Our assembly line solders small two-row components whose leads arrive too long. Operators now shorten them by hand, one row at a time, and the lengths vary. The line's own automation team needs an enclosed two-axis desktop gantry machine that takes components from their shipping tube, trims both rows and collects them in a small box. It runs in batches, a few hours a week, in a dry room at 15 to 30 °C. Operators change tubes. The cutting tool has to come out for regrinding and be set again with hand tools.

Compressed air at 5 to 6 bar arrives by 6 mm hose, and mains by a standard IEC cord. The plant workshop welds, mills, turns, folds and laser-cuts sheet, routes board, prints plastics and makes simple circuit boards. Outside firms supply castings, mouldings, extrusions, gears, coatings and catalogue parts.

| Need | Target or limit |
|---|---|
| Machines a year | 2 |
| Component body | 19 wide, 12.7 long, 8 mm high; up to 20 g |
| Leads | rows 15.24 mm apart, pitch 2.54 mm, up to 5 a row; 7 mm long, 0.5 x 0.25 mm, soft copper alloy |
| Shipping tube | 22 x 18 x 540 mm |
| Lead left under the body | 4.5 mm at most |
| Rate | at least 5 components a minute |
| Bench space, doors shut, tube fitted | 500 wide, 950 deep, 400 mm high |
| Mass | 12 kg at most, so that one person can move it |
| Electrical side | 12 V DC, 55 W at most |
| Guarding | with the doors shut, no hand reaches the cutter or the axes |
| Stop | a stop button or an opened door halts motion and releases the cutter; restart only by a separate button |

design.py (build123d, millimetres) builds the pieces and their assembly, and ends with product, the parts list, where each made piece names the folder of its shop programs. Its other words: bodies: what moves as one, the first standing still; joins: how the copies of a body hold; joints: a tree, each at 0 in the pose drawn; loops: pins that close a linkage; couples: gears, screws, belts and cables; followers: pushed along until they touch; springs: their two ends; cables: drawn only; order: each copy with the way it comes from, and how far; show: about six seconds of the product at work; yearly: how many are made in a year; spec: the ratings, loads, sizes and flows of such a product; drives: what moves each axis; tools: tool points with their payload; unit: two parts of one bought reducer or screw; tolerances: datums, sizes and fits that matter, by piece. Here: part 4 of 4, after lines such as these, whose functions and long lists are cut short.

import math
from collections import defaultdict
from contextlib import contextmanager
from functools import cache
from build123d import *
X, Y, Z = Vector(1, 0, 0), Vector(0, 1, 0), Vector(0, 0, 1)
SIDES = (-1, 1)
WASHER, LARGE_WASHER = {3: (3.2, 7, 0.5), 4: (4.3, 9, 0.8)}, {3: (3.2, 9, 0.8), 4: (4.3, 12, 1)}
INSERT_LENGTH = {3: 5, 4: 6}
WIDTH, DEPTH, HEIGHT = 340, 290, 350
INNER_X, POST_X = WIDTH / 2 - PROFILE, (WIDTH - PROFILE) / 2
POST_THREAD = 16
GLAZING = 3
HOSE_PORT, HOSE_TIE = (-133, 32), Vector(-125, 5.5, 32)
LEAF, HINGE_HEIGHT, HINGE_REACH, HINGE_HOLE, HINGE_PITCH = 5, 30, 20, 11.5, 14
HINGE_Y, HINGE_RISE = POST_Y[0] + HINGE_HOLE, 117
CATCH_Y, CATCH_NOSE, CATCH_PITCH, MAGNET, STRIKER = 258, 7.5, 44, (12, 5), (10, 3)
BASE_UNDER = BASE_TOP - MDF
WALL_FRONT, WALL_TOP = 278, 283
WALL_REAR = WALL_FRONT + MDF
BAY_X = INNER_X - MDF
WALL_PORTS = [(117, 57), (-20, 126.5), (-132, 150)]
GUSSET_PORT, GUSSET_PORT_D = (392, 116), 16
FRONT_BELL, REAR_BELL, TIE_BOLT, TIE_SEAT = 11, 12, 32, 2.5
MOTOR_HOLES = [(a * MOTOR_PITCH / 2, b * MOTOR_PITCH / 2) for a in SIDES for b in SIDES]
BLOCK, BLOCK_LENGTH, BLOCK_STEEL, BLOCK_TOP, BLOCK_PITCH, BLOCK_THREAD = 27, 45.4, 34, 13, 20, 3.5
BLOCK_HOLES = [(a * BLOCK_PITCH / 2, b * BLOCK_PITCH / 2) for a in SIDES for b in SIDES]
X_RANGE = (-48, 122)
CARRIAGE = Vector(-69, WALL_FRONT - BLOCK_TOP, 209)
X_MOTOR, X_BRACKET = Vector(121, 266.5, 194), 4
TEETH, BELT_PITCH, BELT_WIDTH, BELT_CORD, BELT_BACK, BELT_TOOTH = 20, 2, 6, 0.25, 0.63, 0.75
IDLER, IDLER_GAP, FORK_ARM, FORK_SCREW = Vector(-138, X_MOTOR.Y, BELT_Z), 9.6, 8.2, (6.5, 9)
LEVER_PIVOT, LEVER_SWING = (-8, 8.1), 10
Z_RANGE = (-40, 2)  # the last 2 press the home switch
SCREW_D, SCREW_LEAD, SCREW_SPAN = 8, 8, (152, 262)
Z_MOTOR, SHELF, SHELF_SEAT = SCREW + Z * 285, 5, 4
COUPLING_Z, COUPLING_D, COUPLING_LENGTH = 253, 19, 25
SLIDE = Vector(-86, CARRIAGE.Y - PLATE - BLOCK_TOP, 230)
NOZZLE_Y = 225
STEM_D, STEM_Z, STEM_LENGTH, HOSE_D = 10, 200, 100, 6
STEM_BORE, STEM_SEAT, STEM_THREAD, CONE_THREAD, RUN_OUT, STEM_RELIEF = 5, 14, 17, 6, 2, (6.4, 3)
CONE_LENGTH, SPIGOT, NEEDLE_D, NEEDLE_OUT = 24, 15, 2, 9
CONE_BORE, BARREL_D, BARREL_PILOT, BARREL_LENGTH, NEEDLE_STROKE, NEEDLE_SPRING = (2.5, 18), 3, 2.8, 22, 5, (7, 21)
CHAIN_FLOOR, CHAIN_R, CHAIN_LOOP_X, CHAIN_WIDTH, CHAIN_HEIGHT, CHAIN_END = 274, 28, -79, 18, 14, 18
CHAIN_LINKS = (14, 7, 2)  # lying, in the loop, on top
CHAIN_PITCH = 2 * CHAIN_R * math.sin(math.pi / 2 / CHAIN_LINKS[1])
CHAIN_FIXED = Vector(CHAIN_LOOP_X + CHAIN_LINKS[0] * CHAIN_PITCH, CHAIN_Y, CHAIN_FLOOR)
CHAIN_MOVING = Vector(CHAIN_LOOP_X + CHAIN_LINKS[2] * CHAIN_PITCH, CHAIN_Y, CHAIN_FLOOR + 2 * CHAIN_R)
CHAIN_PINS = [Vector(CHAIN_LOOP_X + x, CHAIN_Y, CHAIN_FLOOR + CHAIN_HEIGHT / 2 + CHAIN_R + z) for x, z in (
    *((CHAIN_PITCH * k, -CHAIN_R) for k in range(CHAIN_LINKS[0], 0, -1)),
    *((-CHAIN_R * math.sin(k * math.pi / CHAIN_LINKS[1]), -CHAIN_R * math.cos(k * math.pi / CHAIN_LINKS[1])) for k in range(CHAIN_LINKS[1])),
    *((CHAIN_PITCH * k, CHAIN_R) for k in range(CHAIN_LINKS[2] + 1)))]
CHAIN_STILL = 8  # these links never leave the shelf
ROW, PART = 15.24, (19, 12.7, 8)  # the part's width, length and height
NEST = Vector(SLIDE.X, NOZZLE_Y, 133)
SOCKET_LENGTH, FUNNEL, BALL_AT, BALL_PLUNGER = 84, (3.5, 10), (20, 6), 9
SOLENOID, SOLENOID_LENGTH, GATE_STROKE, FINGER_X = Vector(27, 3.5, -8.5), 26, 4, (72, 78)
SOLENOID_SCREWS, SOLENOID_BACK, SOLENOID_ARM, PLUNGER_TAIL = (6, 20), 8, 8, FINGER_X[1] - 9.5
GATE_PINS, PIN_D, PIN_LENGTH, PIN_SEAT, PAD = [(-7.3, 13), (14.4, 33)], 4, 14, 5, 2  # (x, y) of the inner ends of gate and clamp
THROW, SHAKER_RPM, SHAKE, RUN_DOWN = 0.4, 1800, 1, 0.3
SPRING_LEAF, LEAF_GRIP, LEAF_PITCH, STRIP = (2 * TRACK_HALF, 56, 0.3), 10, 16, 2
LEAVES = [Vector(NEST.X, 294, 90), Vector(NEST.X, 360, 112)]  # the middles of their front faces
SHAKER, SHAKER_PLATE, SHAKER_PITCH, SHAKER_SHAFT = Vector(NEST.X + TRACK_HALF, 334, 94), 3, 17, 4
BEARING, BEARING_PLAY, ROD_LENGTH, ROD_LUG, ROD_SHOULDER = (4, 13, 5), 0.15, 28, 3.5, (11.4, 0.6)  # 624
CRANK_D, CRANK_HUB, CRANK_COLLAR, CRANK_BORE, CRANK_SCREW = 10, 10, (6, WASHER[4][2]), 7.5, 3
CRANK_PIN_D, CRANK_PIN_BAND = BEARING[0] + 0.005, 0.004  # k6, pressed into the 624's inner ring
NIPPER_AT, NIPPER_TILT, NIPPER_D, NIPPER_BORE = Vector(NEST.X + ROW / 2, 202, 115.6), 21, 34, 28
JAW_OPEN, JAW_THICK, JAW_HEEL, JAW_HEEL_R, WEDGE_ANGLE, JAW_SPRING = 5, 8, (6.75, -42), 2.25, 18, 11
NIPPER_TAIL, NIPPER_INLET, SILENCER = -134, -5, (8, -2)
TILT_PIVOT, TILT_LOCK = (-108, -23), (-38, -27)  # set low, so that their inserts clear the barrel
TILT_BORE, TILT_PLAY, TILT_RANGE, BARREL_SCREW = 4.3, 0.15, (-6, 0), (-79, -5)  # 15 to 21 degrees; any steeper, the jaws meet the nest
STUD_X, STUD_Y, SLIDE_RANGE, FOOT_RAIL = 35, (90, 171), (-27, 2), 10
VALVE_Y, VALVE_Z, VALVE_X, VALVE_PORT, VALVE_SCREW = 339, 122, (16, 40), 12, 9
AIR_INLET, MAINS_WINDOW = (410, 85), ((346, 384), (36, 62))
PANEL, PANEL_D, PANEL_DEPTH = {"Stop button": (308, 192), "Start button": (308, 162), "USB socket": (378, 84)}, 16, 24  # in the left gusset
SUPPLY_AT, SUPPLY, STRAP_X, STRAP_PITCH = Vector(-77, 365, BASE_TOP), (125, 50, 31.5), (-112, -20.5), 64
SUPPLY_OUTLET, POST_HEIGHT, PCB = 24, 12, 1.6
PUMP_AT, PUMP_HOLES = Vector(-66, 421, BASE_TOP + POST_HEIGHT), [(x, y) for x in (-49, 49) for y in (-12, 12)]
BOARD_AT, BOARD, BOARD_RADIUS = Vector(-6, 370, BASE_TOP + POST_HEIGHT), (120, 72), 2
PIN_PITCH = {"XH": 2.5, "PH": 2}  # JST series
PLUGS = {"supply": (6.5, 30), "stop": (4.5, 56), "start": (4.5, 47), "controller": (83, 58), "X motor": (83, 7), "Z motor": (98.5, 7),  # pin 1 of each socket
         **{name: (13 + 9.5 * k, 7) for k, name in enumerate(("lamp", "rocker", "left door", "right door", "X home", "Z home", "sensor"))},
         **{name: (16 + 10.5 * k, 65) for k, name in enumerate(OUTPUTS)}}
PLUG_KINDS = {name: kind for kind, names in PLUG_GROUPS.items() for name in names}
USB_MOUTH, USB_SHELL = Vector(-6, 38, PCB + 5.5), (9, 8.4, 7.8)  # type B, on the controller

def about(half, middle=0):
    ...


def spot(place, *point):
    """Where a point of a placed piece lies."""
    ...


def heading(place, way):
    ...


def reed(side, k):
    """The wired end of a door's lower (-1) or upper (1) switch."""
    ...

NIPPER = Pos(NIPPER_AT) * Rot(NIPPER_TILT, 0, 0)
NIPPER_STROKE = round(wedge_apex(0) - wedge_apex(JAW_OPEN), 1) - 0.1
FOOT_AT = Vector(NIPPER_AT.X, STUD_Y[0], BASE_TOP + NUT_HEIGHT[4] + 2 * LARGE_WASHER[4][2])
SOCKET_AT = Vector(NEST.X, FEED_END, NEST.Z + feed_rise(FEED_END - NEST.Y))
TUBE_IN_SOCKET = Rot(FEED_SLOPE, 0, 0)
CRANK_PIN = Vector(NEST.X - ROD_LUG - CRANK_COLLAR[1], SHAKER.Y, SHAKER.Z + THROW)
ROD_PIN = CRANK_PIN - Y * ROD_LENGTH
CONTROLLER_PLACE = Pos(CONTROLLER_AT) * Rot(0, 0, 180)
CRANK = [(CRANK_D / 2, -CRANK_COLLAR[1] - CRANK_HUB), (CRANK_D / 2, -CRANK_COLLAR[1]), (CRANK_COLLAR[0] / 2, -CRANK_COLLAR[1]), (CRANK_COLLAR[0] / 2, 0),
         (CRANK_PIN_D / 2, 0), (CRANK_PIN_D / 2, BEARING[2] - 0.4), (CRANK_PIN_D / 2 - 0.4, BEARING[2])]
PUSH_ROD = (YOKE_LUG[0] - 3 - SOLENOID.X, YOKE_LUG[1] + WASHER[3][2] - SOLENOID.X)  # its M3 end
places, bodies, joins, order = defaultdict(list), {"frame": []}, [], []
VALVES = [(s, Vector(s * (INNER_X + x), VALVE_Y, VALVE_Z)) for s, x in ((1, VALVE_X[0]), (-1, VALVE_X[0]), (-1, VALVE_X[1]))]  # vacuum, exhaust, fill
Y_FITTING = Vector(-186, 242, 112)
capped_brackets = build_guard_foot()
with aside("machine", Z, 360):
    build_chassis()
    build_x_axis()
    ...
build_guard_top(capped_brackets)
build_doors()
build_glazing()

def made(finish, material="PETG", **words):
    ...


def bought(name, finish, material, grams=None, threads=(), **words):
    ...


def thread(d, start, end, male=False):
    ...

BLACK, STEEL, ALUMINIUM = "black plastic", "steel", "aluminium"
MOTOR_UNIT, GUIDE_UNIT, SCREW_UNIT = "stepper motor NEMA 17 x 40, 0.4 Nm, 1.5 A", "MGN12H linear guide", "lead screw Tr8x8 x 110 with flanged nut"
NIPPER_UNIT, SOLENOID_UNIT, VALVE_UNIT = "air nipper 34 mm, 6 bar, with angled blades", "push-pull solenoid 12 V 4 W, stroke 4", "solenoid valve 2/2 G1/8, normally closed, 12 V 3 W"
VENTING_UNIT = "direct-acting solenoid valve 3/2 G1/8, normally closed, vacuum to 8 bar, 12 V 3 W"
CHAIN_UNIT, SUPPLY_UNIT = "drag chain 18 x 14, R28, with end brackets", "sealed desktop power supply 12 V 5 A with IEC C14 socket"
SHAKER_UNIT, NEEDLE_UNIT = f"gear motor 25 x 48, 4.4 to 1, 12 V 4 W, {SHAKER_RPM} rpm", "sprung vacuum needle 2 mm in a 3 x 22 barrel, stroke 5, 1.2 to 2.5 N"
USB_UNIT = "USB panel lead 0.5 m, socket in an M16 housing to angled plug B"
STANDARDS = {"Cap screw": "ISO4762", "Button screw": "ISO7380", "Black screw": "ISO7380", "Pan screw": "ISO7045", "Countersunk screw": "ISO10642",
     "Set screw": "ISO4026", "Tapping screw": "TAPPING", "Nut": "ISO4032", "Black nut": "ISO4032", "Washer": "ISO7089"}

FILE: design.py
PRINTED = ["Handle", "Catch", "Cover clip", "Ledge", "Motor bracket", "Idler fork", "Carriage", "Belt clamp", "Slide", "Chain arm", "Chain shelf", "Feeder", "Gate yoke",
           "Tube socket", "Pedestal", "Shaker rod", "Cradle foot", "Tilt body", "Cradle cap", "Switch box",
           "Single valve bracket", "Twin valve bracket", "Supply strap", "Supply end strap"]

own = {
    "Post": made(ALUMINIUM, "aluminium 6063-T6", threads=[thread(6, (0, 0, HEIGHT), (0, 0, HEIGHT - POST_THREAD))]),
    **{name: made(ALUMINIUM, "aluminium 6063-T6") for name in ("Cross rail", "Side rail")},
    **{name: made("clear", "acrylic") for name in ("Roof", "Front panel", "Door")},
    "Rear cover": made("clear blue", "acrylic"),
    **{name: made("MDF", "MDF") for name in ("Base", "Wall", "Left gusset", "Right gusset")},
    **{name: made(BLACK) for name in PRINTED},
    "Stem": made(ALUMINIUM, "aluminium 6061-T6", threads=[thread(CONE_THREAD, (0, 0, STEM_RELIEF[1]), (0, 0, STEM_THREAD))]),
    "Nozzle cone": made("white plastic", "acetal (POM)", threads=[thread(CONE_THREAD, (0, 0, SPIGOT), (0, 0, RUN_OUT), True)]),
    "Crank": made("brass", "brass C360", threads=[thread(3, (CRANK_D / 2, 0, CRANK[0][1] + CRANK_SCREW), (SHAKER_SHAFT / 2 - THROW, 0, CRANK[0][1] + CRANK_SCREW))]),
    "Spring leaf": made("stainless steel", "stainless spring steel 301", flexible=True),
    "Leaf strip": made("stainless steel", "stainless steel 304"),
    **{name: made(ALUMINIUM, "aluminium 6061-T6") for name in ("Rear screen", "Parts box")},
    "Driver board": made("green plastic", "FR4"),
}
pieces = {
    **{name: {"folder": name.lower().replace(" ", "_"), **words} for name, words in own.items()},
    "Corner bracket": bought("corner bracket 20 x 20, slot 6", "#8d9196 paint", "aluminium A380"),
    "Bracket cap": bought("cover cap for corner bracket 20 x 20", BLACK, "PA6"),
    "Hammer nut": bought("hammer nut M4 with spring, slot 6", "zinc steel", "steel", threads=[thread(4, (0, 0, -0.5), (0, 0, -4.5))]),
    **{name: bought("nylon hinge 30 x 40", BLACK, "PA6-GF30") for name in ("Hinge post leaf", "Hinge door leaf")},
    "Striker": bought("magnet striker disc 10 x 3", "zinc steel", "steel"),
    "Magnet": bought("neodymium magnet 12 x 5 with M4 thread", "nickel", "steel", threads=[thread(4, (0, 0, MAGNET[1]), (0, 0, 0))]),
    "Door switch": bought("sealed reed switch 3 x 10, normally open, 25 to 30 AT, 30 V 0.5 A", BLACK, "PA6", 0.5),
    "Rubber foot": bought("rubber foot 20 x 23 with M4 insert", "black rubber", "rubber", 10, [thread(4, (0, 0, BASE_UNDER), (0, 0, BASE_UNDER - 9))]),
    "Motor front": bought(MOTOR_UNIT, ALUMINIUM, "aluminium A380", 35, [thread(3, (x, y, 0), (x, y, -FRONT_BELL)) for x, y in MOTOR_HOLES]),
    "Motor stator": bought(MOTOR_UNIT, "black paint", "steel", 155),
    "Motor rear": bought(MOTOR_UNIT, ALUMINIUM, "aluminium A380", 35),
    "Motor tie bolt": bought(MOTOR_UNIT, "zinc steel", "steel", threads=[thread(3, (0, 0, 0), (0, 0, -TIE_BOLT), True)]),
    "Motor plug": bought(MOTOR_UNIT, "white plastic", "PA6", 1),
    "Motor rotor": bought(MOTOR_UNIT, STEEL, "steel", 55),
    **{name: bought(GUIDE_UNIT, STEEL, "steel") for name in ("X rail", "Z rail")},
    "Guide block": bought(GUIDE_UNIT, STEEL, "steel", 50, [thread(3, (x, y, BLOCK_TOP), (x, y, BLOCK_TOP - BLOCK_THREAD)) for x, y in BLOCK_HOLES]),
    "Block seal": bought(GUIDE_UNIT, "#c8323c plastic", "acetal (POM)", 2),
    "Pulley": bought("GT2 pulley, 20 teeth, bore 5", ALUMINIUM, "aluminium 6061-T6", threads=[thread(3, (8, 0, -7.5), (2.5, 0, -7.5))]),
    "Idler": bought("GT2 idler pulley, 20 teeth, on ball bearings, bore 3", ALUMINIUM, "aluminium 6061-T6"),
    "Idler race": bought("GT2 idler pulley, 20 teeth, on ball bearings, bore 3", STEEL, "steel"),
    "Belt": bought("GT2 timing belt, 6 wide, cut to 558", "black rubber", "rubber"),
    "Coupling": bought("beam coupling 19 x 25, bores 5 and 8", ALUMINIUM, "aluminium 6061-T6",
         threads=[thread(3, (9.5, 0, 4), (4, 0, 4)), thread(3, (9.5, 0, COUPLING_LENGTH - 4), (2.5, 0, COUPLING_LENGTH - 4))]),
    "Lead screw": bought(SCREW_UNIT, "stainless steel", "stainless steel 304"),
    "Lead nut": bought(SCREW_UNIT, "brass", "brass C360"),
    "Pillow block": bought("pillow block bearing KP08", "zinc", "zinc", 32),
    "Pillow race": bought("pillow block bearing KP08", STEEL, "steel", 8, [thread(3, (6, 0, 9), (4, 0, 9))]),
    **{name: bought(NEEDLE_UNIT, "stainless steel", "stainless steel 304") for name in ("Needle barrel", "Needle")},
    "Needle spring": bought(NEEDLE_UNIT, STEEL, "spring steel", 0.05),
    "Suction cup": bought("suction cup 6 mm", "black rubber", "silicone"),
    "Lever switch": bought("subminiature lever switch, 5 V", BLACK, "PA6", 2),
    "Switch lever": bought("subminiature lever switch, 5 V", "stainless steel", "stainless steel 304"),
    **{name: bought(CHAIN_UNIT, BLACK, "PA6") for name in ("Chain link", "Fixed chain end", "Moving chain end")},
    "Stick tube": bought("antistatic stick tube 22 x 18 x 540", "#8f97d6 plastic", "PVC"),
    "Ball plunger": bought("ball spring plunger M4 x 9, 4 to 8 N", "stainless steel", "stainless steel 303", threads=[thread(4, (0, 0, BALL_PLUNGER + 0.6), (0, 0, 1), True)]),
    "Solenoid frame": bought(SOLENOID_UNIT, "zinc steel", "steel", 14, [thread(3, (x, 8, 0), (x, 5.5, 0)) for x in SOLENOID_SCREWS]),
    "Solenoid coil": bought(SOLENOID_UNIT, BLACK, "copper", 12),
    "Solenoid plunger": bought(SOLENOID_UNIT, STEEL, "steel", 7, [thread(3, (PUSH_ROD[1], 0, 0), (PUSH_ROD[0], 0, 0), True)]),
    "Solenoid spring": bought(SOLENOID_UNIT, STEEL, "spring steel", 0.3),
    "Gate pin": {"bought": f"ISO2338 {PIN_D}x{PIN_LENGTH}"},
    "Clamp pad": bought("rubber bumper 3.5 x 2", "black rubber", "rubber"),
    "Shaker motor": bought(SHAKER_UNIT, STEEL, "steel", 80, [thread(3, (0, s * SHAKER_PITCH / 2, 0), (0, s * SHAKER_PITCH / 2, -6)) for s in SIDES]),
    "Shaker shaft": bought(SHAKER_UNIT, STEEL, "steel", 2),
    **{name: {"bought": "BEARING 624"} for name in ("Inner ring", "Outer ring")},
    "Part sensor": bought("reflective optical sensor 5 V", BLACK, "PC", 1),
    "Sensor plug": bought("reflective optical sensor 5 V", "white plastic", "PA6", 0.5),
    "Nipper cylinder": bought(NIPPER_UNIT, "#cdb560 paint", "aluminium 6061-T6", 85, [thread(9.7, (NIPPER_INLET, NIPPER_TAIL, 0), (NIPPER_INLET, NIPPER_TAIL + 7, 0)),
        thread(5, (SILENCER[0], NIPPER_TAIL, SILENCER[1]), (SILENCER[0], NIPPER_TAIL + 5, SILENCER[1])), thread(NIPPER_BORE, (0, -48, 0), (0, -57, 0))]),
    **{name: bought(NIPPER_UNIT, "blackened steel", "steel") for name in ("Left jaw", "Right jaw")},
    "Nipper nose": bought(NIPPER_UNIT, "blackened steel", "steel", threads=[thread(NIPPER_BORE, (0, -48, 0), (0, -56, 0), True)]),
    "Nipper pivot": bought(NIPPER_UNIT, STEEL, "steel"),
    "Nipper silencer": bought(NIPPER_UNIT, STEEL, "steel", threads=[thread(5, (0, 0, 0), (0, 0, -4), True)]),
    "Nipper piston": bought(NIPPER_UNIT, STEEL, "steel", 55),
    "Piston seal": bought(NIPPER_UNIT, "black rubber", "rubber NBR"),
    "Piston spring": bought(NIPPER_UNIT, STEEL, "spring steel", 6),
    "Jaw spring": bought(NIPPER_UNIT, STEEL, "spring steel", 0.1),
    "Valve body": bought(VALVE_UNIT, ALUMINIUM, "aluminium 6061-T6", 50,
         [t for s in SIDES for t in (thread(9.7, (0, s * 15, VALVE_PORT), (0, s * 8, VALVE_PORT)), thread(4, (0, s * VALVE_SCREW, 0), (0, s * VALVE_SCREW, 6)))]
         + [thread(8, (0, -3, 60), (0, -3, 53), True)]),
    "Valve coil": bought(VALVE_UNIT, BLACK, "PA6", 70),
    "Coil nut": bought(VALVE_UNIT, "chrome", "steel", 6, [thread(8, (0, -3, 55), (0, -3, 60))]),
    "Fitting": bought("push-in fitting G1/8 for 6 mm hose", "nickel", "brass C360", threads=[thread(9.7, (0, 0, 0), (0, 0, -5.5), True)]),
    "Blanking plug": bought("blanking plug G1/8 with sealing ring", "nickel", "brass C360", threads=[thread(9.7, (0, 0, 0), (0, 0, -5.5), True)]),
    "Cable bushing": bought("rubber grommet for a 16 mm hole", "black rubber", "rubber"),
    "Y fitting": bought("push-in Y fitting for 6 mm hose", "white plastic", "acetal (POM)"),
    "Air inlet": bought("push-in bulkhead union M14x1 for 6 mm hose", "nickel", "brass C360", threads=[thread(14, (0, 0, 0), (0, 0, -17), True)]),
    "Air inlet nut": bought("lock nut M14x1", "nickel", "brass C360", threads=[thread(14, (0, 0, 0), (0, 0, 4))]),
    "Rocker": bought("round rocker switch 15 mm, 12 V 3 A", BLACK, "PA6", 4),
    **{name: bought(unit, finish, "PA6", 12, [thread(PANEL_D, (0, 0, 0), (0, 0, -15), True)]) for name, unit, finish in (
        ("Stop button", "emergency stop button 16 mm, latching, positive opening, 12 V 3 A", "red plastic"),
        ("Start button", "push button 16 mm, normally open, 12 V 3 A", "green plastic"), ("USB socket", USB_UNIT, BLACK))},
    "USB plug": bought("angled plug B of the USB panel lead", BLACK, "PVC", 8),
    "Panel nut": bought("lock nut M16x1", "nickel", "brass C360", threads=[thread(PANEL_D, (0, 0, 0), (0, 0, 3))]),
    "Cable tie": bought("cable tie 2.5", "white plastic", "PA6"),
    "Lamp": {"bought": "LED 5", "finish": "white plastic"},
    "Supply": bought(SUPPLY_UNIT, BLACK, "PC", 302),
    "Power socket": bought(SUPPLY_UNIT, BLACK, "PA6", 8),
    "Pump": bought("diaphragm vacuum pump 12 V 10 W, -60 kPa", "grey plastic", "PA6", 280),
    "Pump mount": bought("rubber mount 9 x 12, M3", "black rubber", "rubber", threads=[thread(3, (0, 0, 0), (0, 0, POST_HEIGHT))]),
    "Board spacer": bought("hexagon spacer M3 x 12", "brass", "brass C360", threads=[thread(3, (0, 0, 0), (0, 0, POST_HEIGHT))]),
    "Controller": bought("microcontroller board 102 x 53, ATmega2560, 5 V", "#1d6f8c plastic", "FR4", 37),
    **{f"Large washer M{d}": bought(f"large washer ISO 7093 M{d}", "blackened steel", "steel") for d in LARGE_WASHER},
    **{f"Cheese screw M{d}x{length}": bought(f"slotted cheese head screw ISO 1207 M{d}x{length}", "zinc steel", "steel", threads=[thread(d, (0, 0, 0), (0, 0, -length), True)])
       for d, length in ((3, 8), (3, 40), (4, 16), (4, 30))},
    **{f"Insert M{d}": {"bought": f"INSERT M{d}x{length}"} for d, length in INSERT_LENGTH.items()},
    **{name: {"bought": f"{STANDARDS[kind]} {size}", "finish": "blackened steel" if kind in ("Black screw", "Black nut", "Set screw") else "zinc steel"}
       for name in places for kind, _, size in [name.rpartition(" ")] if kind in STANDARDS},
}
pieces |= {f"Venting {part.lower()}": {**pieces[part], "bought": VENTING_UNIT} for part in ("Valve body", "Valve coil", "Coil nut")}


def lead(d, finish, *points, body="frame"):
    """A cable through points; a body's name among them holds for the points after it."""
    path = []
    for point in points:
        if isinstance(point, str):
            body = point
        else:
            path.append((body, Vector(point)))
    ways = [((path[min(k + 1, len(path) - 1)][1] - at).normalized() if k + 1 < len(path) else Vector()) + ((at - path[k - 1][1]).normalized() if k else Vector())
         for k, (_, at) in enumerate(path)]
    return {"d": d, "finish": finish, "through": [[on, [round(v, 1) for v in at], [round(v, 2) for v in way.normalized()]] for (on, at), way in zip(path, ways)]}


def twin(spread, socket, *points, tails=((), ())):
    """A red and a black wire side by side, from the outer pins of a socket to two terminals that lie spread apart, or on from there by their own tails."""
    series, count = PLUG_KINDS[socket]
    points = (*plug(socket), *points)
    path = [Vector(p) for p in points if not isinstance(p, str)]
    shifts = [X * PIN_PITCH[series] * (count - 1)]
    for before, after in zip(path, path[2:]):
        way = (after - before).normalized()
        shifts.append((shifts[-1] - way * shifts[-1].dot(way)).normalized() * 1.5)
    shifts.append(Vector(spread) * math.copysign(1, shifts[-1].dot(Vector(spread))))
    path[0] += shifts[0] / 2
    wires = [iter([at + shift * s / 2 for at, shift in zip(path, shifts)]) for s in SIDES]
    return [lead(1.2, finish, *(p if isinstance(p, str) else next(wire) for p in points), *tail) for wire, finish, tail in zip(wires, (RED, BLACK), tails)]


def plug(name, rise=24):
    """Up from a socket on the driver board."""
    at = BOARD_AT + (*PLUGS[name], PCB)
    return at + Z * 2, at + Z * (rise / 2), at + (0, -4, rise)


def chain_run(side):
    """Through the drag chain, side from its middle, carried by every other link."""
    rise = Z * (CHAIN_HEIGHT / 2 + 0.8)
    points = [CHAIN_FIXED + (CHAIN_END + 3, side, 0) + rise, CHAIN_FIXED + (-10, side, 0) + rise]
    for k in range(CHAIN_STILL, len(CHAIN_PINS) - 1, 2):
        points += [f"chain {k + 1}", (CHAIN_PINS[k] + CHAIN_PINS[k + 1]) / 2 + Y * side]
    return *points, "carriage", CHAIN_MOVING + (CHAIN_END + 3, side, 0) + rise


def port(valve, way, out=0):
    return VALVES[valve][1] + (0, way * (22 + out), VALVE_PORT)


def wall_port(k):
    """Through the wall from behind."""
    return (WALL_PORTS[k][0], WALL_REAR + 6, WALL_PORTS[k][1]), (WALL_PORTS[k][0], WALL_FRONT - 4, WALL_PORTS[k][1])


def gusset_port(side, dy, dz):
    """Through a gusset from inside."""
    return tuple((side * x, GUSSET_PORT[0] + dy, GUSSET_PORT[1] + dz) for x in (BAY_X - 4, INNER_X + 4))


def door_leads(side, socket, *points):
    """A door's two switches in series: red to the lower one, a link from there to the upper one."""
    lower, upper = (reed(side, k) for k in SIDES)
    red = [lower + (0, y, z) for y, z in ((-7, -7), (-4.5, -2), (0, -0.7))]
    black = [upper + (0, y, z) for y, z in ((-11, -19), (-11, -7), (-6, -0.5), (0, 0.7))]
    link = lead(1.2, RED, lower + Z * 0.7, lower + (0, -4.5, 2.5), (lower + upper) / 2 - Y * 7, upper + (0, -4.5, -2.5), upper - Z * 0.7)
    return *twin(X * 1.5, socket, *points, lower + (0, -5, -15), tails=(red, black)), link


def terminals(name):
    """Into the back of a button."""
    return tuple((PANEL_DEPTH - INNER_X + x, *PANEL[name]) for x in (10, 4))


# Rails. 12 V 5 A: sealed, self-fused supply -> driver board, fuse 5 A. 5 V 0.15 A: the board's step-down converter -> controller, drivers' logic, sensor.
# 12 V switched, 3.5 A at most: through two relays in series; the lamp shows it. Their coils hang on the stop button, the rocker and two reed switches a door, all in series.
# Only the start button, outside the guard, pulls them in; then they hold themselves. The controller runs only if it has seen both drop out before.
# X and Z motor: a TMC2209 module with heat sink each, 1.5 A peak (0.9 W in the chip) and half of that at rest, and a four-core lead; the Z lead runs through the drag chain.
# Pump 0.8 A, vacuum, fill and exhaust valves 0.25 A each, gate solenoid and shaker 0.35 A each: a low-side MOSFET with flyback diode and a two-core lead each.
# X home, Z home (through the drag chain) and the nest's sensor: inputs of the controller, by the board and its ribbon cable; USB sets it up. No brakes or encoders.
# At the controller the ribbon ends in single sockets: core 1 on 5 V, cores 2 and 20 on ground, the shaker's on D44, the others in order from D22
# Air, 5 to 6 bar from the workshop: inlet -> fill valve -> Y fitting -> nipper. The exhaust valve vents the Y unless it is powered, so a stop opens the jaws.
# Vacuum: pump -> vacuum valve -> drag chain -> stem -> cup, which holds 1 N at -50 kPa. Unpowered, that valve lets air into the cup and the part drops.
HOSE, RED, WHITE = BLACK, "red plastic", "white plastic"
cables = [
    lead(4, "black rubber", SUPPLY_AT + (SUPPLY[0] / 2 + 4, 0, SUPPLY_OUTLET), (0, 367, 60), (6, 384, 72), (1, 400, 64), plug("supply")[0]),
    lead(1.5, "grey plastic", *plug("controller"), (56, 396, 80), (12, 350, 74), (-3, 337, 65), (-3, 335, 55)),
    lead(3.5, "black rubber", *plug("X motor"), (100, 340, 130), (121, 310, 157), (121, 296.6, 159.5)),
    lead(3.5, RED, *plug("Z motor"), (112, 340, 130), (96, 322, 215), (116, 310, 236), (126, 308.5, 253), (130, 308.8, 268), (125.5, 308.8, 278.5), *chain_run(4.8),
         (-20, 307, 332), (-11, 296, 317), (-6, 272, 312), (-4, 246, 314), (-11, 229, 318), (-20.9, 227, 319.5)),
    *twin(Y * 8, "Z home", (104, 340, 130), (92, 320, 215), (113, 305, 236), (121, 304, 254), (124, 305.5, 271), (121.5, 305.9, 279.5), *chain_run(1.9),
         (-23, 304, 330), (-16, 294, 315), (-11, 272, 309), (-10, 246, 307), (-16, 233, 303), (-19.3, 230.5, 294.8)),
    *twin(Z * 8, "X home", (80, 335, 120), (97, 300, 156), (98, 282, 157), (96, 275.5, 157), (91.3, 274.8, 157)),
    *door_leads(1, "right door", (80, 330, 120), (126, 300, 151), (132, 286, 152), (135, 276, 151.8), (143, 266, 150), (153, 256, 147)),
    *door_leads(-1, "left door", (-10, 368, 78), (-60, 370, 74), (-105, 368, 77), (-121, 345, 100), (-129, 306, 136), *wall_port(2), (-142, 269, 146), (-154, 258, 145)),
    *twin(Y * 6, "stop", (-8, 400, 90), (-50, 386, 92), (-102, 372, 100), (-113, 345, 135), (-111, 318, 176), (-110, 310, 189), *terminals("Stop button")),
    *twin(Y * 6, "start", (-8, 398, 84), (-50, 384, 86), (-103, 370, 92), (-114, 340, 124), (-111, 316, 150), (-110, 310, 159), *terminals("Start button")),
    lead(4, "grey plastic", *(spot(CONTROLLER_PLACE, USB_MOUTH + (-8, 0, z)) for z in (22, 26)), (102, 330, 91), (86, 340, 101), (50, 355, 104), (-10, 374, 102), (-70, 378, 88),
         *((PANEL_DEPTH - INNER_X + x, *PANEL["USB socket"]) for x in (20, 0))),
    lead(4, "black rubber", *plug("rocker")[:2], (22, 368, 75), (56, 338, 80), (92, 312, 68), (114, 303, 59), *wall_port(0), (122, 250, 46), (128, 230, 40.5), (128, 217, 40), (128, 203, 39)),
    *twin(X * 3, "lamp", (54, 334, 84), (92, 310, 72), (114, 302, 63), *((x + 1.8, y, z + 1.8) for x, y, z in wall_port(0)), (124, 250, 48), (129.6, 230, 42),
         (129.5, 217, 41.5), (128, 211, 48), (128, 208.6, 56.6)),
    *twin(X * 10, "gate", (20, 370, 110), (-16, 315, 125), *((x + 1.5, y, z + 1) for x, y, z in wall_port(1)), (-27, 266, 130), (-36, 256, 128), (-42, 249, 115),
         "track", (-45, 237, 110), (-47, 229, 113), (-47, 228.5, 117.7)),
    *twin(Y * 18, "shaker", (34, 384, 84), (8, 346, 88), (-8, 334, 94), SHAKER + X * 52),
    *(lead(2, finish, *(at + X * PIN_PITCH["XH"] * pin for at in plug("sensor")),
           *(Vector(p) + shift for p in ((20, 345, 110), (-19, 315, 122), *((x - 2, y, z - 1.5) for x, y, z in wall_port(1)), (-32, 266, 126), (-42, 256, 123), (-48, 247, 109),
                                         (-51, 228, 106), (-56, 208, 119))), "track", Vector(-62, 201, 133) + shift, (-71, 202 + shift.Y, 137 + shift.Z))
      for pin, (finish, shift) in enumerate(((WHITE, Vector()), (BLACK, Vector(1.8, -2, -0.9)), (RED, Vector(0, 1, 2))))),  # signal, ground, 5 V
    *twin(Y * 16, "pump", (-12, 412, 90), (-80, 408, 92), (-114, 414, 78), (-115, 421, 66), (-108, 421, 64)),
    lead(2.5, RED, *plug("vacuum"), (110, 394, 96), *gusset_port(1, -3.5, -4), (169, 387, 117), (175, 383, 136), (171, 376, 161), (166, 359, 169)),
    lead(2.5, RED, *plug("exhaust"), (-20, 392, 100), (-110, 388, 114), *gusset_port(-1, -4.5, 2), (-163, 385, 134), (-166, 377, 162), (-166, 359, 169)),
    lead(2.5, RED, *plug("fill"), (-20, 396, 102), (-110, 391, 117), *gusset_port(-1, -1, 5), (-176, 389, 136), (-189, 379, 162), (-190, 359, 169)),
    lead(HOSE_D, HOSE, PUMP_AT + (33, -23, 29), PUMP_AT + (33, -29, 29), (-24, 376, 80), (10, 370, 92), (100, 388, 106), gusset_port(1, 2, -3)[0], (152, 394, 117.5), (162, 388, 128),
         port(0, 1, 14), port(0, 1, 8), port(0, 1)),
    lead(HOSE_D, HOSE, port(0, -1), port(0, -1, 10), (174, 292, 136), (184, 278, 145), (190, 273, 166), (191, 275, 196), (186, 286, 230), (176, 297, 260),
         (158, 300, 279), (135, 301, 282), *chain_run(-3), (-17, 300, 331), (-5, 289, 321),
         (0, 273, 320), (10, 259, 325), (20, 243, 332), (12, 226, 339), (-16, 219, 343), (-52, 212, 344), (-73, 213, 338), "slide", (-84, 220, 324), (-86, 224, 313), (SLIDE.X, NOZZLE_Y, STEM_Z + STEM_LENGTH + 2),
         (SLIDE.X, NOZZLE_Y, STEM_Z + STEM_LENGTH - 12)),
    lead(HOSE_D, HOSE, (-126, *AIR_INLET), (-118, *AIR_INLET), (-97, 415, 98), (-94, 409, 115), (-106, 400, 124), *gusset_port(-1, 2, -2.5), (-184, 386, 109), (-212, 370, 111),
         (-236, 379, 117), (-238, 400, 123), (-220, 412, 127), (-193, 396, 133), port(2, 1, 11), port(2, 1)),
    *(lead(HOSE_D, HOSE, port(valve, -1), port(valve, -1, 11), (x, 291, z), "hose", Y_FITTING + (dx, 24, 0), Y_FITTING + (dx, 8, 0))
      for valve, x, z, dx in ((1, -173, 130, 6), (2, -191, 127, -6))),
    lead(HOSE_D, HOSE, Y_FITTING - Y * 8, Y_FITTING - Y * 26, "frame", (-199, 132, 115), (-216, 60, 113), (-214, 14, 101), (-198, -8, 79), (-171, -22, 59),
         (-146, -17, 43), (HOSE_PORT[0], -GLAZING / 2, HOSE_PORT[1]), HOSE_TIE, (-109, 17, 32), "cradle", (-88, 37, 43),
         "nipper", spot(NIPPER, NIPPER_INLET, NIPPER_TAIL - 19, 0), spot(NIPPER, NIPPER_INLET, NIPPER_TAIL - 6, 0), body="hose"),
]


def joint(name, kind, on, moves, at, axis, span=None, **words):
    return {"name": name, "type": kind, "on": on, "moves": moves, "at": list(Vector(at)), "axis": list(axis), **({"range": list(span)} if span else {}), **words}


def chain_bend(k, x=0):
    """How far the chain is bent at pin k with the carriage at x: the loop rolls on at half the carriage's speed."""
    start = CHAIN_LINKS[0] - x / 2 / CHAIN_PITCH
    return 180 / CHAIN_LINKS[1] * max(0, min(k + 0.5, start + CHAIN_LINKS[1]) - max(k - 0.5, start))


def carriage_at(x):
    """The carriage at x, and the chain rolled with it."""
    return {"x": x, **{f"chain {k + 1}": round(chain_bend(k, x) - chain_bend(k), 2) for k in CHAIN_HINGES if k not in CHAIN_CROWN}}


def travel(*stations):
    return [{"move": carriage_at(to), "seconds": round(abs(to - start) / 140, 3), "steady": True} for start, to in zip(stations, stations[1:])]


def feed(gate, count):
    return [{"move": {"gate": gate}, "seconds": 0.1}, {"move": {"shaker": round(count * (SHAKE - RUN_DOWN / 2) * 6 * SHAKER_RPM)}, "seconds": SHAKE, "steady": True}]


def trim():
    return [{"move": {"z": PICK - PRESS, "needle": PRESS}, "seconds": 0.1}, {"move": {"cut": NIPPER_STROKE}, "seconds": 0.3}, {"move": {"cut": 0}, "seconds": 0.3},
            {"move": {"z": PICK, "needle": 0}, "seconds": 0.1}]


CHAIN_HINGES, CHAIN_CROWN = range(CHAIN_STILL, len(CHAIN_PINS) - 1), (15, 16)
CHAIN_SAG, CHAIN_CURL = -1.5, 30  # where two links meet
CUP_Z = STEM_Z - CONE_LENGTH - NEEDLE_OUT - 2
PICK, DROP, PRESS = NEST.Z + PART[2] - CUP_Z, X_RANGE[1] - 4, 2  # the needle gives 2 and presses with 1.7 N
STATIONS = [*(k * CHAIN_PITCH for k in range(int(DROP / CHAIN_PITCH) + 1)), DROP]
product = {
    "name": "Lead trimmer: two-axis suction gantry with air nipper, in an acrylic guard",
    "yearly": 2,
    "pieces": pieces,
    "bodies": bodies,
    "joins": joins,
    "joints": [
        joint("x", "slide", "frame", "carriage", CARRIAGE, X, X_RANGE),
        joint("x rotor", "hinge", "frame", "x rotor", X_MOTOR, Z),
        joint("idler", "hinge", "frame", "idler", IDLER, Z),
        joint("z", "slide", "carriage", "slide", SLIDE, Z, Z_RANGE, after=carriage_at(DROP)),
        joint("z rotor", "hinge", "carriage", "z rotor", Z_MOTOR, Z),
        *(joint(f"{axis} lever", "hinge", body, f"{axis} lever", spot(at, *LEVER_PIVOT, 0), -heading(at, Z), (0, LEVER_SWING))
          for axis, body, at in zip("xz", ("frame", "carriage"), places["Lever switch"])),
        joint("needle", "slide", "slide", "needle", (SLIDE.X, NOZZLE_Y, STEM_Z - CONE_LENGTH), Z, (0, NEEDLE_STROKE)),
        joint("shaker", "hinge", "frame", "crank", SHAKER, X),
        joint("rod", "hinge", "crank", "rod", CRANK_PIN, X),
        # The two leaves guide the track; they are straight at mid stroke and bear 60 MPa at its ends.
        joint("track", "slide", "frame", "track", LEAVES[0], Y, about(THROW + 0.01)),
        joint("tube", "slide", "track", "tube", SOCKET_AT, heading(TUBE_IN_SOCKET, Y), (0, 160), loose=True),
        joint("gate", "slide", "track", "gate", NEST + SOLENOID, -X, (0, GATE_STROKE)),
        joint("cradle slide", "slide", "frame", "cradle", FOOT_AT, Y, SLIDE_RANGE, holds_by=["Cradle foot-1", slide_lock]),
        joint("cradle tilt", "hinge", "cradle", "nipper", spot(NIPPER, 0, *TILT_PIVOT), X, TILT_RANGE, holds_by=["Tilt body-1", tilt_lock],
             after={"cradle slide": SLIDE_RANGE[0]}),
        joint("cut", "slide", "nipper", "piston", spot(NIPPER, 0, -105, 0), heading(NIPPER, Y), (0, NIPPER_STROKE)),
        joint("left jaw", "hinge", "nipper", "left jaw", NIPPER_AT, -heading(NIPPER, Z), (0, JAW_OPEN)),
        joint("right jaw", "hinge", "nipper", "right jaw", NIPPER_AT, heading(NIPPER, Z), (0, JAW_OPEN)),
        joint("hose", "hinge", "frame", "hose", port(1, -1, 11), -Z, (0, 80), slack=True),
        # The hinges allow 180, but the left door opens wide only with the nipper's hose pulled from the Y fitting
        joint("left door", "hinge", "frame", "left door", (-WIDTH / 2 - LEAF, HINGE_Y, HEIGHT / 2), Z, (0, 180), holds_by="hand", after={"hose": 80}),
        joint("right door", "hinge", "frame", "right door", (WIDTH / 2 + LEAF, HINGE_Y, HEIGHT / 2), -Z, (0, 180), holds_by="hand"),
        *(joint(f"chain {k + 1}", "hinge", f"chain {k}" if k > CHAIN_STILL else "frame", f"chain {k + 1}", CHAIN_PINS[k], Y,
             [round(a - chain_bend(k), 2) for a in (CHAIN_SAG if k > CHAIN_STILL else 0, CHAIN_CURL)], limp=True) for k in CHAIN_HINGES),
    ],
    "couples": [
        {"follows": "x rotor", "drive": "x", "ratio": 360 / (TEETH * BELT_PITCH), "between": ["Pulley-1", "Belt clamp-1"], "belt": "Belt-1"},
        {"follows": "idler", "drive": "x rotor", "between": ["Idler-1", "Pulley-1"], "belt": "Belt-1"},
        {"follows": "z rotor", "drive": "z", "ratio": -360 / SCREW_LEAD, "between": ["Lead screw-1", "Lead nut-1"], "unit": True},
    ],
    "followers": [{"joint": f"{side} jaw", "between": [f"{side.title()} jaw-1", "Nipper piston-1"], "toward": -1} for side in ("left", "right")]
    + [{"joint": "x lever", "between": ["Switch lever-1", "Block seal-1"], "toward": -1}, {"joint": "z lever", "between": ["Switch lever-2", "Cap screw M3x40-1"], "toward": -1}],

    "springs": [
        {"copy": "Piston spring-1", "from": ["piston", list(spot(NIPPER, 0, -100, 0))], "to": ["nipper", list(spot(NIPPER, 0, -56, 0))]},
        {"copy": "Jaw spring-1", "from": ["left jaw", list(spot(NIPPER, -4.8, JAW_SPRING, 0))], "to": ["right jaw", list(spot(NIPPER, 4.8, JAW_SPRING, 0))]},
        {"copy": "Solenoid spring-1", "from": ["track", list(NEST + SOLENOID + X * SOLENOID_LENGTH)], "to": ["gate", list(NEST + (PLUNGER_TAIL - 4, SOLENOID.Y, SOLENOID.Z))]},
        {"copy": "Needle spring-1", **{end: [body, [SLIDE.X, NOZZLE_Y, STEM_Z - CONE_LENGTH + z]] for end, body, z in zip(("from", "to"), ("needle", "slide"), NEEDLE_SPRING)}},
        *({"copy": f"Spring leaf-{k + 1}", **{end: [body, list(at + (0, SPRING_LEAF[2] / 2, s * (SPRING_LEAF[1] / 2 - LEAF_GRIP)))]
                                             for end, body, s in zip(("from", "to"), ("frame", "track"), SIDES)}} for k, at in enumerate(LEAVES)),
    ],
    "loops": [{"between": [f"chain {len(CHAIN_PINS) - 1}", "carriage"], "at": list(CHAIN_PINS[-1]), "axis": list(Y)},
              {"between": ["rod", "track"], "at": list(ROD_PIN), "axis": list(X)}],
    "drives": [
        {"joint": "x", "by": ["Motor stator-1", "Motor rotor-1"], "rated": 40, "peak": 62, "speed": 150},  # 0.4 Nm on a pitch radius of 6.37
        {"joint": "z", "by": ["Motor stator-2", "Motor rotor-2"], "rated": 60, "peak": 120, "speed": 40},  # 0.2 Nm running, lead 8, efficiency 0.4
        {"joint": "cut", "by": ["Nipper cylinder-1", "Nipper piston-1"], "rated": 280, "peak": 340, "speed": 60},  # bore 28 at 5 and 6 bar, less the spring
        {"joint": "gate", "by": ["Solenoid coil-1", "Solenoid plunger-1"], "rated": 2, "peak": 4, "speed": 200},
        {"joint": "shaker", "by": ["Shaker motor-1", "Shaker shaft-1"], "rated": 0.015, "peak": 0.06, "speed": 6 * SHAKER_RPM},
    ],
    "tools": [{"on": "Suction cup-1", "at": [SLIDE.X, NOZZLE_Y, CUP_Z], "payload_kg": 0.02}],
    "tolerances": {"Crank": {"features": [{"at": [CRANK_PIN_D / 2, 0, BEARING[2] / 2], "size": [-CRANK_PIN_BAND, CRANK_PIN_BAND]}]}},
    "cables": cables,
    "order": order,
    "show": [
        *feed(GATE_STROKE, 1), *feed(0, 2),  # one part runs to the nest; then the queue closes up to the gate
        {"move": {"z": PICK}, "seconds": 0.95}, *trim(),
        {"move": {"z": PICK + 12}, "seconds": 0.45}, *travel(0, CHAIN_PITCH, ROW), {"move": {"z": PICK}, "seconds": 0.45}, *trim(),
        {"move": {"z": 0}, "seconds": 0.95}, *travel(ROW, *STATIONS[2:]),
        {"move": {"z": -10}, "seconds": 0.4}, {"move": {"z": 0}, "seconds": 0.4}, *travel(*STATIONS[::-1]),
    ],
    "spec": {"grams": 10000, "volts": 12, "watts": 55,
             "mates": [["Carriage-1", "NEMA 17"], ["Motor bracket-1", "NEMA 17"]],
             # the nozzle's 0.6 bar is a vacuum
             "flows": [{"of": "air", "bar": 0.6, "in": [SLIDE.X, NOZZLE_Y, CUP_Z + 1], "out": [SLIDE.X, NOZZLE_Y, STEM_Z + STEM_LENGTH - 1], "bore": 1},
                       {"of": "air", "bar": 6, "in": list(spot(NIPPER, NIPPER_INLET, NIPPER_TAIL - 15, 0)), "out": list(spot(NIPPER, NIPPER_INLET, -113, 0)), "bore": 3}]},
}
